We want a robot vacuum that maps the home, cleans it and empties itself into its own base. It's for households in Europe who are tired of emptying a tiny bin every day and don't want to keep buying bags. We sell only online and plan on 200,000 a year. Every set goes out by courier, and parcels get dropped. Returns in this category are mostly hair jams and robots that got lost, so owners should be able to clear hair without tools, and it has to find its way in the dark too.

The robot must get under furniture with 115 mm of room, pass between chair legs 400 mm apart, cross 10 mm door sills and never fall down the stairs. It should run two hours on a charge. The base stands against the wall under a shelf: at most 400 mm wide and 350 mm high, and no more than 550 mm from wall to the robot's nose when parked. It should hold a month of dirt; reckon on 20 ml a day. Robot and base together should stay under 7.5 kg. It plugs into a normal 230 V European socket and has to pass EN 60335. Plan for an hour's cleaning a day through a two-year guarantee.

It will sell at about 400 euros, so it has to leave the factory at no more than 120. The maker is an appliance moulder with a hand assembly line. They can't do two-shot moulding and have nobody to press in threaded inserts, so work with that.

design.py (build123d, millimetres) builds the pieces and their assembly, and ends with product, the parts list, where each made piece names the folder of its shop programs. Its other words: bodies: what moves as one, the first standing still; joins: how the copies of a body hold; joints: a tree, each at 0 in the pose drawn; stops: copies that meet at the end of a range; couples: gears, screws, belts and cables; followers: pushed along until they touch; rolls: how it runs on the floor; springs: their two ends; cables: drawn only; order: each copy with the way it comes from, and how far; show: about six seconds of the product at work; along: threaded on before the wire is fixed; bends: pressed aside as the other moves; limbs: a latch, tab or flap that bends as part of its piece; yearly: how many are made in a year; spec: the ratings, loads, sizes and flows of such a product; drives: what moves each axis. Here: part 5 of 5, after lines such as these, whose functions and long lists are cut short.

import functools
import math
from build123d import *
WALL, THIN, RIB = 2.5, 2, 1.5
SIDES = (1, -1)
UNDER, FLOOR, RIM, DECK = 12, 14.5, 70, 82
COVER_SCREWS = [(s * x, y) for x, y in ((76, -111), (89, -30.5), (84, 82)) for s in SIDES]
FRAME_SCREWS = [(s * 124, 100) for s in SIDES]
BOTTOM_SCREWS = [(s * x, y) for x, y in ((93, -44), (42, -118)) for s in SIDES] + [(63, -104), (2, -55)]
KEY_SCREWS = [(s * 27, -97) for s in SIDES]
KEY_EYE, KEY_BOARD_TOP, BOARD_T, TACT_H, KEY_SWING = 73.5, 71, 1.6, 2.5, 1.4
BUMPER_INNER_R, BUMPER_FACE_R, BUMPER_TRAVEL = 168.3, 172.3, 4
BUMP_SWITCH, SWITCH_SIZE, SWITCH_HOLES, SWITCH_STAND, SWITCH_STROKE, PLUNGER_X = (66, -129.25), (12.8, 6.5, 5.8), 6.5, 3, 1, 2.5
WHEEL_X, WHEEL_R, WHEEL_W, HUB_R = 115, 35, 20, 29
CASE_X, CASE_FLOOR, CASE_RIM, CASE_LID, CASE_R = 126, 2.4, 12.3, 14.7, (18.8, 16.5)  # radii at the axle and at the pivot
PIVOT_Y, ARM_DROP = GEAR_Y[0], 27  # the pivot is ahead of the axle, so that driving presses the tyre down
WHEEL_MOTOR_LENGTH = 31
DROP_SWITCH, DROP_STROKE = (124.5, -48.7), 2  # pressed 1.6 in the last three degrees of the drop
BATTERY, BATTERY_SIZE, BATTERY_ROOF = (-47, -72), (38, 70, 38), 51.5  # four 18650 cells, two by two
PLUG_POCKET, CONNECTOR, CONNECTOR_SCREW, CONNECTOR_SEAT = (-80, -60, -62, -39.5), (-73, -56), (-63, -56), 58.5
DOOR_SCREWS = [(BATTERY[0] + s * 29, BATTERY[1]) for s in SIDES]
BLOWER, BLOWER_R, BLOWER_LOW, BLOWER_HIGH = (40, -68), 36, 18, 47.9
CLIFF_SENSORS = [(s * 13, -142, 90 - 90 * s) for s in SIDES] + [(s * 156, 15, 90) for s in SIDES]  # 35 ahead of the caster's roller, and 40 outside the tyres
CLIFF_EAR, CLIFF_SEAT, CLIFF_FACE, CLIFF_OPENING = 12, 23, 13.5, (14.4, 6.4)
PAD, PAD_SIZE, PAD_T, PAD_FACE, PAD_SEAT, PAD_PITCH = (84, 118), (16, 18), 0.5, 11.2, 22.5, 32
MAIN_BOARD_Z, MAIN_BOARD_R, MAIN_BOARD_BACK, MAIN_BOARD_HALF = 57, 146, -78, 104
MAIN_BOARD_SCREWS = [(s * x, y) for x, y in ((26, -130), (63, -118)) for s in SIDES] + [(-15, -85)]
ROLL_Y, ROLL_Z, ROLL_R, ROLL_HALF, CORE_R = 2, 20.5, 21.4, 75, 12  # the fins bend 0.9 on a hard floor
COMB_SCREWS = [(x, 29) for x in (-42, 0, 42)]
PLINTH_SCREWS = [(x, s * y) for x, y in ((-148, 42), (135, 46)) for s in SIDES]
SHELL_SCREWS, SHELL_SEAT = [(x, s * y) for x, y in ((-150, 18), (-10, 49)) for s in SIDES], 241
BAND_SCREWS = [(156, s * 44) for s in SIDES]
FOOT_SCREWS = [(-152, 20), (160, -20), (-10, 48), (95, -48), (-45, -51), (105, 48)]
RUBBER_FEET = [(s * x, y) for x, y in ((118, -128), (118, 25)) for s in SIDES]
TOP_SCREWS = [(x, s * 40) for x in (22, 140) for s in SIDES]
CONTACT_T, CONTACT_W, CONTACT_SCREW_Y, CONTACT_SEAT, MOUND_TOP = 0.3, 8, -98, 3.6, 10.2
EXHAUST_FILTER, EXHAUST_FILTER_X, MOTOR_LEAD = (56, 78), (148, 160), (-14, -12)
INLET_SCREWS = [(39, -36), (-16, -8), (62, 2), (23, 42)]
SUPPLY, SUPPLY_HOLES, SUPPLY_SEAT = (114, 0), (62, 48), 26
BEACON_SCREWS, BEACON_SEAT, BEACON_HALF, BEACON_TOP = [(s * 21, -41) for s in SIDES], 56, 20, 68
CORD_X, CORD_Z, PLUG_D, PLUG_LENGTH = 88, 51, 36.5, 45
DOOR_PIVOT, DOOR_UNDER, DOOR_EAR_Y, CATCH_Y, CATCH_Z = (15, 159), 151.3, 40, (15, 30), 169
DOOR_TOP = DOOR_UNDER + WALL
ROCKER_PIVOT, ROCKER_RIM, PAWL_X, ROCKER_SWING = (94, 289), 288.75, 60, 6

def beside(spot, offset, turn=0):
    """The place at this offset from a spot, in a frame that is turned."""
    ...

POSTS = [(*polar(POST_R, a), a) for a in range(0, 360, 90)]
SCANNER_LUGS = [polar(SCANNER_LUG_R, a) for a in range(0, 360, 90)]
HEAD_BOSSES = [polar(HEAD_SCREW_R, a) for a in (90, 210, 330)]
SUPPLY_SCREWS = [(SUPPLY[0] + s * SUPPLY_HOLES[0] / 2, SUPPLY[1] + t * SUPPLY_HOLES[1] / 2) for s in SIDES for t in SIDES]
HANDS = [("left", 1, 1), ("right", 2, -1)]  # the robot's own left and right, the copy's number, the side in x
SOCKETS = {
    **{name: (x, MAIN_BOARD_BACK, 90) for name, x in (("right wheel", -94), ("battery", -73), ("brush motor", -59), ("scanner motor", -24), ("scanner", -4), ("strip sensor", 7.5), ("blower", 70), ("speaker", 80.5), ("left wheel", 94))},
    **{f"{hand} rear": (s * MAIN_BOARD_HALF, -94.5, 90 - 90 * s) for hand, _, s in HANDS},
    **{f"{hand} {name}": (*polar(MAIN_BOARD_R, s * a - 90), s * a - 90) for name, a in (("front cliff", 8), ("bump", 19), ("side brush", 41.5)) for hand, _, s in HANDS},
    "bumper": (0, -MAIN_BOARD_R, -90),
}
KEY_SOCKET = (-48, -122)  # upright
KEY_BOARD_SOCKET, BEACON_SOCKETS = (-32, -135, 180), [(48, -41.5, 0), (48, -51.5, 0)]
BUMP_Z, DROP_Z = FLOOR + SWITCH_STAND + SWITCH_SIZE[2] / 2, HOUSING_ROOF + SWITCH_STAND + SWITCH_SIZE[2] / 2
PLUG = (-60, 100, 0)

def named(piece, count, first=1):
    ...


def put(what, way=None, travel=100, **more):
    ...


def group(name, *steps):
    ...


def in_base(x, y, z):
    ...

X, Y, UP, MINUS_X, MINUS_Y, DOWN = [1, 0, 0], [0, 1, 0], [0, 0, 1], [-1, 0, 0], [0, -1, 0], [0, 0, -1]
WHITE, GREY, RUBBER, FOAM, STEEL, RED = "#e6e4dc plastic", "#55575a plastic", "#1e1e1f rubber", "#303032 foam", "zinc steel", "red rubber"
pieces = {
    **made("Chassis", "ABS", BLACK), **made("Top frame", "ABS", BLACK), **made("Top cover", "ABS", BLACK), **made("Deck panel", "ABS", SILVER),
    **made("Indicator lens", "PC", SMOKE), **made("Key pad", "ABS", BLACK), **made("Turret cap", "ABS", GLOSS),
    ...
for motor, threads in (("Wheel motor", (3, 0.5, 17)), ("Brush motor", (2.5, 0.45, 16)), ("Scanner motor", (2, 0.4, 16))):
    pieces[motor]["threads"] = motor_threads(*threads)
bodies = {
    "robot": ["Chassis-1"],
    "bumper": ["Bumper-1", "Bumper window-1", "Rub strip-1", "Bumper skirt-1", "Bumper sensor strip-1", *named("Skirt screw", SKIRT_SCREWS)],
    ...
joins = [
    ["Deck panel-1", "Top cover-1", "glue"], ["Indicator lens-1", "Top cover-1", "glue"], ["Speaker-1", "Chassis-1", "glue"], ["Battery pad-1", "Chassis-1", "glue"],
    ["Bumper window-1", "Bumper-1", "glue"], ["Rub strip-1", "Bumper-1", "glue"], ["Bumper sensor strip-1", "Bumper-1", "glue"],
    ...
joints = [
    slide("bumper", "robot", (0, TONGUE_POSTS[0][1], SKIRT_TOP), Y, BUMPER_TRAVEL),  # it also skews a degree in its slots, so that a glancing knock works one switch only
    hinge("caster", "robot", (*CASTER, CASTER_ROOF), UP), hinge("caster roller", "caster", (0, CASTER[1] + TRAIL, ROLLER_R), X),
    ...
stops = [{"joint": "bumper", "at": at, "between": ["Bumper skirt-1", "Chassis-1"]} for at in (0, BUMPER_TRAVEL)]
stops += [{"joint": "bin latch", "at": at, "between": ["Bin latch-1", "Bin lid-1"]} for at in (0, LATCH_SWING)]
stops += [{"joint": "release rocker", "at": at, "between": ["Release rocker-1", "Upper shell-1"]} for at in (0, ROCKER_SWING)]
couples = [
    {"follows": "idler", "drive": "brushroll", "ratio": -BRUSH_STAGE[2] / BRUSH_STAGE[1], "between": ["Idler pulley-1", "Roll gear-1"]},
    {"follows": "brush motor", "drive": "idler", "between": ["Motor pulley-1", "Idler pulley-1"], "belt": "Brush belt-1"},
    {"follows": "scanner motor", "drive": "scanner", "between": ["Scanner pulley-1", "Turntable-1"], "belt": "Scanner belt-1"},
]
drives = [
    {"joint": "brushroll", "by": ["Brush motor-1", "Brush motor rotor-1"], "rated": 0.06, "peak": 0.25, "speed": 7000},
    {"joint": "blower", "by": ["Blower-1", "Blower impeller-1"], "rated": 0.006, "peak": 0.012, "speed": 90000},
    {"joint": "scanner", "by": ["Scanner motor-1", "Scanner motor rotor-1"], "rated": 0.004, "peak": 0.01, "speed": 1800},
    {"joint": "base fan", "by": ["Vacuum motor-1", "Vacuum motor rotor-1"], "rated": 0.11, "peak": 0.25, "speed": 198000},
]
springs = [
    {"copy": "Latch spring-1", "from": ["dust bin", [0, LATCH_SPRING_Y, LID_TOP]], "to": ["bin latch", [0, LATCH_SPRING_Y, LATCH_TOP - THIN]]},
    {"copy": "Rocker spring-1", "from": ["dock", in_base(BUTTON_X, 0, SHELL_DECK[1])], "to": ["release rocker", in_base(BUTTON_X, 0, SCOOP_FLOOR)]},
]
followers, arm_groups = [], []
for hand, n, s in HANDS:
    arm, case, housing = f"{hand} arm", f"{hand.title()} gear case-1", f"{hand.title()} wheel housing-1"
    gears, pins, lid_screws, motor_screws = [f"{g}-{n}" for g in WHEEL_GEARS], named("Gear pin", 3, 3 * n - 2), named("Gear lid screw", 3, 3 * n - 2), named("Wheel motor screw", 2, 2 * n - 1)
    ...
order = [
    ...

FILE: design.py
    put("@bumper", UP, 80), put(named("Tongue washer", 2), UP, 70), put(named("Tongue screw", 2), UP, 70), put(named("Bumper spring", 2), UP, 70),
    put("Main board-1", UP, 40), put(named("Main board screw", MAIN_BOARD_SCREWS), UP, 40),
    group("bin lid", put("Bin lid-1"), put("Bin seal-2", DOWN, 10), put("Latch spring-1", UP, 20), put("Bin latch-1", UP, 20), put("Latch pin-1", X, 75)),
    group("bin filter", put("Bin filter-1"), put("Filter seal-1", DOWN, 10)),
    group("filter tray", put("Filter tray-1"), put(["Bin seal-1", "@bin filter"], UP, 30)),
    group("dust bin", put("Dust bin-1"), put("Port flap-1", Y, 10), put("@filter tray", UP, 40), put("@bin lid", UP, 10)),
    put("@dust bin", Y, 130),
    group("scanner head", put("Turntable-1"), put("Laser range finder-1", UP, 15), put("Scanner head-1", UP, 25), put(named("Head screw", HEAD_BOSSES), DOWN, 15)),
    group("scanner", put("Scanner base-1"), put("Scanner coil-1", DOWN, 15), put("Coil screw-1", DOWN, 10), put(["Scanner motor-1", "Scanner motor rotor-1"], DOWN, 15), put(named("Scanner motor screw", 2), UP, 10), put("Scanner pulley-1", UP, 10),
          put(["Scanner bearing inner ring-1", "Scanner bearing outer ring-1"], UP, 12), put("@scanner head", UP, 12), put("Scanner belt-1", in_place="wound")),
    group("top", put("Top cover-1"), put("Deck panel-1", UP, 12), put("Indicator lens-1", UP, 12), put("Turret cap-1", UP, 10), put(named("Turret screw", POSTS), DOWN, 30), put(["Top frame-1", "Key pad-1"], DOWN, 15),
          put("Key board-1", DOWN, 10), put(named("Key board screw", 3), DOWN, 15), put("@scanner", DOWN, 35), put(named("Scanner screw", SCANNER_LUGS), DOWN, 15)),
    put("@top", UP, 45), put(named("Cover screw", COVER_SCREWS + FRAME_SCREWS), DOWN, 80),
    put("Battery pad-1", DOWN, 50), put("Battery-1", DOWN, 50), put("Bottom cover-1", DOWN, 20), put("Battery door-1", DOWN, 20), put([*named("Bottom screw", BOTTOM_SCREWS), *named("Door screw", DOOR_SCREWS)], DOWN, 20),
    group("guard", put("Brush guard-1"), put("Guard lip-1", DOWN, 10), put("Comb-1", DOWN, 10), put(named("Comb screw", COMB_SCREWS), DOWN, 15)), put("@guard", DOWN, 30),
    put(["@left side brush", "@right side brush"], DOWN, 12),
    group("foot", put("Foot-1"), put([*named("Charge contact", 2), *named("Rubber foot", RUBBER_FEET)], DOWN, 15), put(named("Contact screw", 2), DOWN, 10)),
    group("rocker", put("Release rocker-1"), put("Rocker pin-1", Y, 30)),
    group("upper shell", put("Upper shell-1"), put("Rocker spring-1", UP, 30), put("@rocker", UP, 30), put("Top panel-1", UP, 30), put(named("Top panel screw", TOP_SCREWS), DOWN, 140)),
    group("filter box", put("Filter housing-1"), put("Felt filter-1", UP, 60), put("Foam filter-1", UP, 60), put("Foam filter-2", UP, 60), put("Outlet gasket-1", X, 10), put("Rim gasket-1", UP, 10)),
    group("exhaust filter", put("Exhaust filter-1"), put("Exhaust seal-1", X, 10)), group("filter lid", put("Filter lid-1"), put("Lid seal-1", DOWN, 10)),
    group("cup door", put("Cup door-1"), put("Door gasket-1", UP, 25)), group("cup lid", put("Cup lid-1"), put("Cup gasket-1", DOWN, 20)),
    group("dirt cup", put("Dirt cup-1"), put(["Cyclone-1", "Screen-1"], DOWN, 110), put("Cup skin-1", [0.7, -0.7, 0], 100), put("Fill window-1", MINUS_Y, 10), put("@cup lid", UP, 20), put("@cup door", DOWN, 25), put("Door pin-1", Y, 110)),
    group("tower", put("Lower housing-1"), put("Beacon window-1", DOWN, 15), put("Shroud tape-1", DOWN, 90), put("Ribbed band-1", UP, 110), put(named("Band screw", BAND_SCREWS), DOWN, 100), put("Neck gasket-1", UP, 110), put("@filter box", UP, 110),
          put("Riser gasket-1", UP, 15), put("@dirt cup", X, 180), put("@upper shell", UP, 140), put(named("Shell screw", SHELL_SCREWS), DOWN, 200)),
    group("dock", put("Plinth-1"), put("Inlet boot-1", Y, 25), put("Inlet duct-1", UP, 120), put(named("Inlet screw", INLET_SCREWS), DOWN, 15), put("@foot", DOWN, 15), put(named("Foot screw", FOOT_SCREWS), DOWN, 30),
          put(["Power supply-1", "Beacon board-1", "Cord grip-1"], UP, 130), put("Beacon hood-1", UP, 80),
          put([*named("Supply screw", SUPPLY_SCREWS), *named("Beacon board screw", BEACON_SCREWS)], UP, 130), put("Mains plug-1", Y, 20), put("Motor shroud-1", UP, 140), put("Motor guard-1", UP, 90), put("Motor lead grommet-1", UP, 90), put("Lower motor mount-1", UP, 130),
          put(["Vacuum motor-1", "Vacuum motor rotor-1"], UP, 130), put("Upper motor mount-1", UP, 90), put("@tower", UP, 100), put(named("Plinth screw", PLINTH_SCREWS), DOWN, 130),
          put("@exhaust filter", X, 30), put("Side cover-1", X, 30), put("@filter lid", UP, 30)),
    put("@dock", Y, 120),
]


def lead(d, *points, body="robot", finish="black rubber"):
    """A cable through points (x, y, z), or (x, y, z, body) where it is fast to another body."""
    spots = [Vector(p[:3]) for p in points]
    steps = [(b - a).normalized() for a, b in zip(spots, spots[1:])]
    ways = [(a + b).normalized() for a, b in zip(steps[:1] + steps, steps + steps[-1:])]
    return {"d": d, "finish": finish, "through": [[p[3] if len(p) > 3 else body, [round(v, 1) for v in p[:3]], [round(v, 2) for v in way]] for p, way in zip(points, ways)]}


def pair(*points, d=1.1, apart=None, body="robot"):
    """A red and a black wire, side by side."""
    aside, offsets = Vector(1, 0, 0), []
    for _, _, way in lead(d, *points)["through"]:
        aside = (aside - Vector(way) * aside.dot(Vector(way))).normalized() if offsets else Vector(way).cross(Vector(0.01, 0, 1)).normalized()
        offsets.append(aside * (apart or 1.1 * d) / 2)
    return [lead(d, *[tuple(Vector(p) + offset * s) for p, offset in zip(points, offsets)], body=body, finish=finish) for s, finish in zip(SIDES, (RED, "black rubber"))]


def plugged(socket, shift=0, z=MAIN_BOARD_Z, straight=4):
    """Where a cable leaves a socket on a board's edge."""
    x, y, facing = SOCKETS[socket] if isinstance(socket, str) else socket
    return [(*beside((x, y), (out, shift), facing), z + BOARD_T + 2.4) for out in (0, straight)]


def base_lead(d, *points, **more):
    return lead(d, *[in_base(*p) for p in points], body="dock", **more)


# Battery, 14.8 V and 8 A through its protection board, 10 A plugs and a 7 A fuse: the main board, by the battery cable. All loads at their limits draw 5.6 A.
#   A master MOSFET feeds everything else. The clean key or the base's 24 V turns it on, the controller holds it, and lets go when idle or flat.
#   Three DRV8870 bridges (3.6 A) limit the current: wheel motors 0.7 A each, by the wheel cables, which also bring the Hall encoders; brush motor 2.2 A, by its cable.
#   The wheel cables end in six-pin JST ZH plugs (1.5 mm pitch, 1 A), which fit no other socket
#   MOSFETs with flyback diodes: the two side brush motors (0.3 A), each by its cable. The blower (1 A) has its own driver.
#   The controller reads the shunts of all three brushes, and stops one that jams.
#   Run time with a new pack: 2.7 h on hard floors at 19 W (blower 7, brush 4, wheels 3.5, side brushes 1.4, scanner 1.5, logic 1.6); 1.2 h on carpet at full power, 43 W.
# 5 V, 2 A, from a step-down converter: scanner coil and data link (load switch), scanner motor (MOSFET), speaker amplifier.
#   The speaker's lead ends in a Molex PicoBlade plug (1.25 mm pitch, 1 A), which fits no other socket
# 3.3 V, 2 A, from a second converter: controller, Wi-Fi module, gyro, key board, and the cables of cliff sensors, bumper strip, receivers and strip sensor.
#   Bump and wheel-drop switches pull controller inputs low; a dropped wheel, a cliff or the clean key stops all drives.
# Base: 230 V, 2.9 A by the cord to the fused supply, whose relay switches the vacuum motor; its 24 V, 1 A go to the beacon board,
#   from there to the two contacts, and through the pads to the charger chip on the main board (16.8 V, 0.74 A), which needs no controller and so revives a flat pack.
# The leads of key board and scanner have loops, so that they are plugged in with the top held 60 mm over the chassis.
# The range finder turns, and has no lead: the coil powers it, and its data come by light.
cables = [
    *pair(*plugged("battery", straight=3), (-73, -68.5, 67), (-73, -62.5, 72), (-73, -56.8, 68), (*CONNECTOR, CONNECTOR_SEAT + RIB), d=1.6, apart=5),
    *pair((*CONNECTOR, 36), (-74, -57.5, 24), (-75, -55.5, 18), (-75, -50, 15.5), (-75, -44.5, 18), (-75, -42.5, 25), (-73, -44, 35), (BATTERY[0] - BATTERY_SIZE[0] / 2, -46, 41), d=1.6, apart=2.2),
    lead(2, (*KEY_SOCKET, 63), (-47.5, -119.5, 69.5), (-46, -110, 73), (-49, -97, 73), (-58, -92, 73), (-65, -101, 73), (-62, -118, 73), (-56, -131, 73), *plugged(KEY_BOARD_SOCKET, z=KEY_BOARD_TOP - BOARD_T, straight=10)[::-1]),
    *pair(*plugged("brush motor"), (-57.5, -56, 61), (-53, -30, 62), (-44, -15, 62), (-37, -9, 62), (-33, -1, 61), (-36, 4, 60), (-40.5, 5, 60), d=1.3),
    *pair(*plugged("scanner motor"), (-21, -60, 58), (-19, -46, 49), (-19, -34, 49), (-24, -28, 57), (-34, -32, 61), (-39, -42, 61), (-40, -50.8, 61), d=1),
    *pair(*plugged("scanner"), (-7, -60, 59), (-9, -51, 48), (-9, -45, 35), (-9, -34, 33), (-9, -29.5, 45), (-12, -33, 57), (-13.5, -31, 64), (-9.8, -24, 68.4), d=1.2),
    lead(2, *plugged("strip sensor"), (6, -66, 58), (-2, -62, 40), (-9, -60, 28), (-10, -59, 21.1)),
    *pair(*plugged("blower"), (72, -64, 58), (79, -59, 46), (79.5, -57, 33), (73, -56.5, 24), (60.6, -60, 22), d=1.4),
    *pair(*plugged("speaker"), (80.5, -60, 59), (79.5, -40, 53), (80.5, -26, 40), (86, -16, 27), (89, -12, 19.5), d=1),
    lead(2, *plugged("bumper"), (4, -159, 60), (18, -160, 58), (23, -162, 62), (24, -166, 65.5, "bumper"), (23, -171.5, 67, "bumper")),
    base_lead(5.6, (PLUG[0] + PLUG_LENGTH, PLUG[1], PLUG_D / 2), (PLUG[0] + 75, PLUG[1] + 4, 13), (60, 125, 3), (CORD_X, 122, 24), (CORD_X, 98, CORD_Z - 3), *[(CORD_X, y, CORD_Z) for y in (78, 68, 56, 48)], (95, 22, 54), (129, 5, 52), (144, 1, 41)),
    *pair(*[in_base(*p) for p in ((124, -17, 41), (116, -19, 50), (90, -17, 52), (20, -12, 49), (-4, -12, 47.5), *[(*MOTOR_LEAD, z) for z in (55, 61, 66)], (-25, -12, 76), (-45, -12, 76))], d=1.5, body="dock"),
    base_lead(2.2, (100, -20, 41), (96, -27, 52), (74, -41, 59), *plugged(BEACON_SOCKETS[0], z=BEACON_SEAT)[::-1]),
    base_lead(1.6, *plugged(BEACON_SOCKETS[1], 1, BEACON_SEAT), (100, -49, 50), (SUPPLY[0] + 1.5, -49, 28), (SUPPLY[0] + 1.5, -49, 12), (110, -57, 5), (PAD[0] + 2, -82, 2.4), (PAD[0], CONTACT_SCREW_Y + 4, 2.6), finish=RED),
    base_lead(1.6, *plugged(BEACON_SOCKETS[1], -1, BEACON_SEAT), (98, -52, 47), (SUPPLY[0] - 1, -51, 28), (SUPPLY[0] - 1, -51, 12), (104, -56, 6), *[(x, -57.5, 6) for x in (70, 0, -56)], (-72, -60, 6), (-PAD[0], -76, 3),
              (-PAD[0], CONTACT_SCREW_Y + 4, 2.6)),
]
for hand, _, s in HANDS:
    side = lambda *points: [(s * x, y, z) for x, y, z in points]
    rim = lambda z: side((124, -91, z), (142, -68, z), (146, -40, z), (146, -10, z))
    motor_socket = [(s * (CASE_X - WHEEL_MOTOR_LENGTH - 3.8), PIVOT_Y + 9, WHEEL_R + z, f"{hand} arm") for z in (8, 4.5)]
    cables += [
        lead(2.4, *plugged(f"{hand} wheel"), *side((95, -64, 65), (97, -54, 70), (95, -44, 67), (92, -42.5, 58), (91.2, -47.5, 49)), *motor_socket),
        *pair(*plugged(f"{hand} rear", 4.5 * s), *side((113, -85, 62), (113, -70, 63), (112, -57, 62.5), (114, -51, DROP_Z), (DROP_SWITCH[0] - SWITCH_SIZE[0] / 2, -49.5, DROP_Z)), d=1),
        lead(2, *plugged(f"{hand} rear", 1.2 * s), *rim(64.5), *side((146, 25, 64.5), (135, 62, 64.5), (102, 98, 65), (81, 119, 66), (75.5, 132.5, 66), (78.9, 142.4, 66))),
        lead(1.6, *plugged(f"{hand} rear", -1.8 * s), *rim(61.5), *side((146, 25, 61), (135, 64, 56), (108, 92, 44), (93, 120, 30), (88, 131, PAD_SEAT + PAD_T)), finish=RED if s > 0 else "black rubber"),
        lead(2, *plugged(f"{hand} rear", -4.8 * s), *rim(58.5), *side((149, 5, 53), (154.5, 13.5, 37), (156, 15, CLIFF_SEAT + THIN))),
        *pair(*plugged(f"{hand} side brush"), *side((103, -115.5, 57), (101, -113, 51), (94, -104, 50), (87.5, -96.5, 49.5), (85, -94, 46))),
        lead(2, *plugged(f"{hand} front cliff", straight=2), *side((21.3, -153, 57), (20, -154, 48), (15, -145, 36), (*CLIFF_SENSORS[0][:2], CLIFF_SEAT + THIN))),
        *pair(*plugged(f"{hand} bump"), *side((51, -147, 55), (57, -139, 42), (66, -130, 31), (67, -129, BUMP_Z + SWITCH_SIZE[2] / 2))),
    ]

SWEEP = {"scanner": 1, "brushroll": 2, "left side brush": 0.6, "right side brush": 0.6, "blower": 4}


def cleaning(seconds_gone, distance):
    return {**{joint: 360 * turns * seconds_gone for joint, turns in SWEEP.items()}, "roll": distance, "dock": distance}


product = {
    "name": "Self-emptying robot vacuum cleaner",
    "yearly": 200000,
    "pieces": pieces, "bodies": bodies, "joins": joins, "joints": joints, "stops": stops, "couples": couples, "followers": followers, "springs": springs, "drives": drives, "cables": cables, "order": order,
    "rolls": {"along": MINUS_Y, "wheels": [["left wheel", "Tyre-1"], ["right wheel", "Tyre-2"], ["caster roller", "Caster roller-1"]]},
    "limbs": [
        {"name": "keys", "of": "Key pad-1", "box": [[-45, -135, KEY_BOARD_TOP], [45, KEY_SCREWS[0][1] - 3.5, DECK + 1]], "at": [0, KEY_SCREWS[0][1] - 3.5, KEY_EYE - 0.5], "axis": X, "range": [0, KEY_SWING]},
        {"name": "door catch", "of": "Cup door-1", "box": [[168.05, CATCH_Y[0] - 1, DOOR_TOP + 0.5], [175, CATCH_Y[1] + 1, CATCH_Z + 5]], "at": in_base(170.4, sum(CATCH_Y) / 2, DOOR_TOP), "axis": Y, "range": [0, 5]},
    ],
    "bends": [[f"Charge contact-{n}", f"Charge pad-{n}"] for n in (1, 2)],
    "show": [
        {"move": {"keys": KEY_SWING}, "seconds": 0.1}, {"move": {"keys": 0}, "seconds": 0.1},
        {"move": cleaning(2.5, 300), "seconds": 2.5, "steady": True},
        {"move": {**cleaning(3, 300), "bumper": BUMPER_TRAVEL}, "seconds": 0.5, "steady": True},
        {"move": {**cleaning(5, 0), "bumper": 0}, "seconds": 2, "steady": True},
        {"move": {"base fan": 1440}, "seconds": 0.7, "steady": True},
        {"move": {"release rocker": ROCKER_SWING}, "seconds": 0.2},
        {"move": {"dirt cup": 180}, "seconds": 0.8},
        {"move": {"door catch": 5}, "seconds": 0.1},
        {"move": {"cup door": 85}, "seconds": 0.6},
    ],
    "spec": {"grams": 6400, "run_hours": 2, "volts": 230,
             "flows": [{"of": "air", "in": [0, ROLL_Y + 22, 25], "out": [BLOWER[0] + BLOWER_R - 2, BLOWER[1] + BLOWER_R - 10, 38], "bore": 8}]},
}
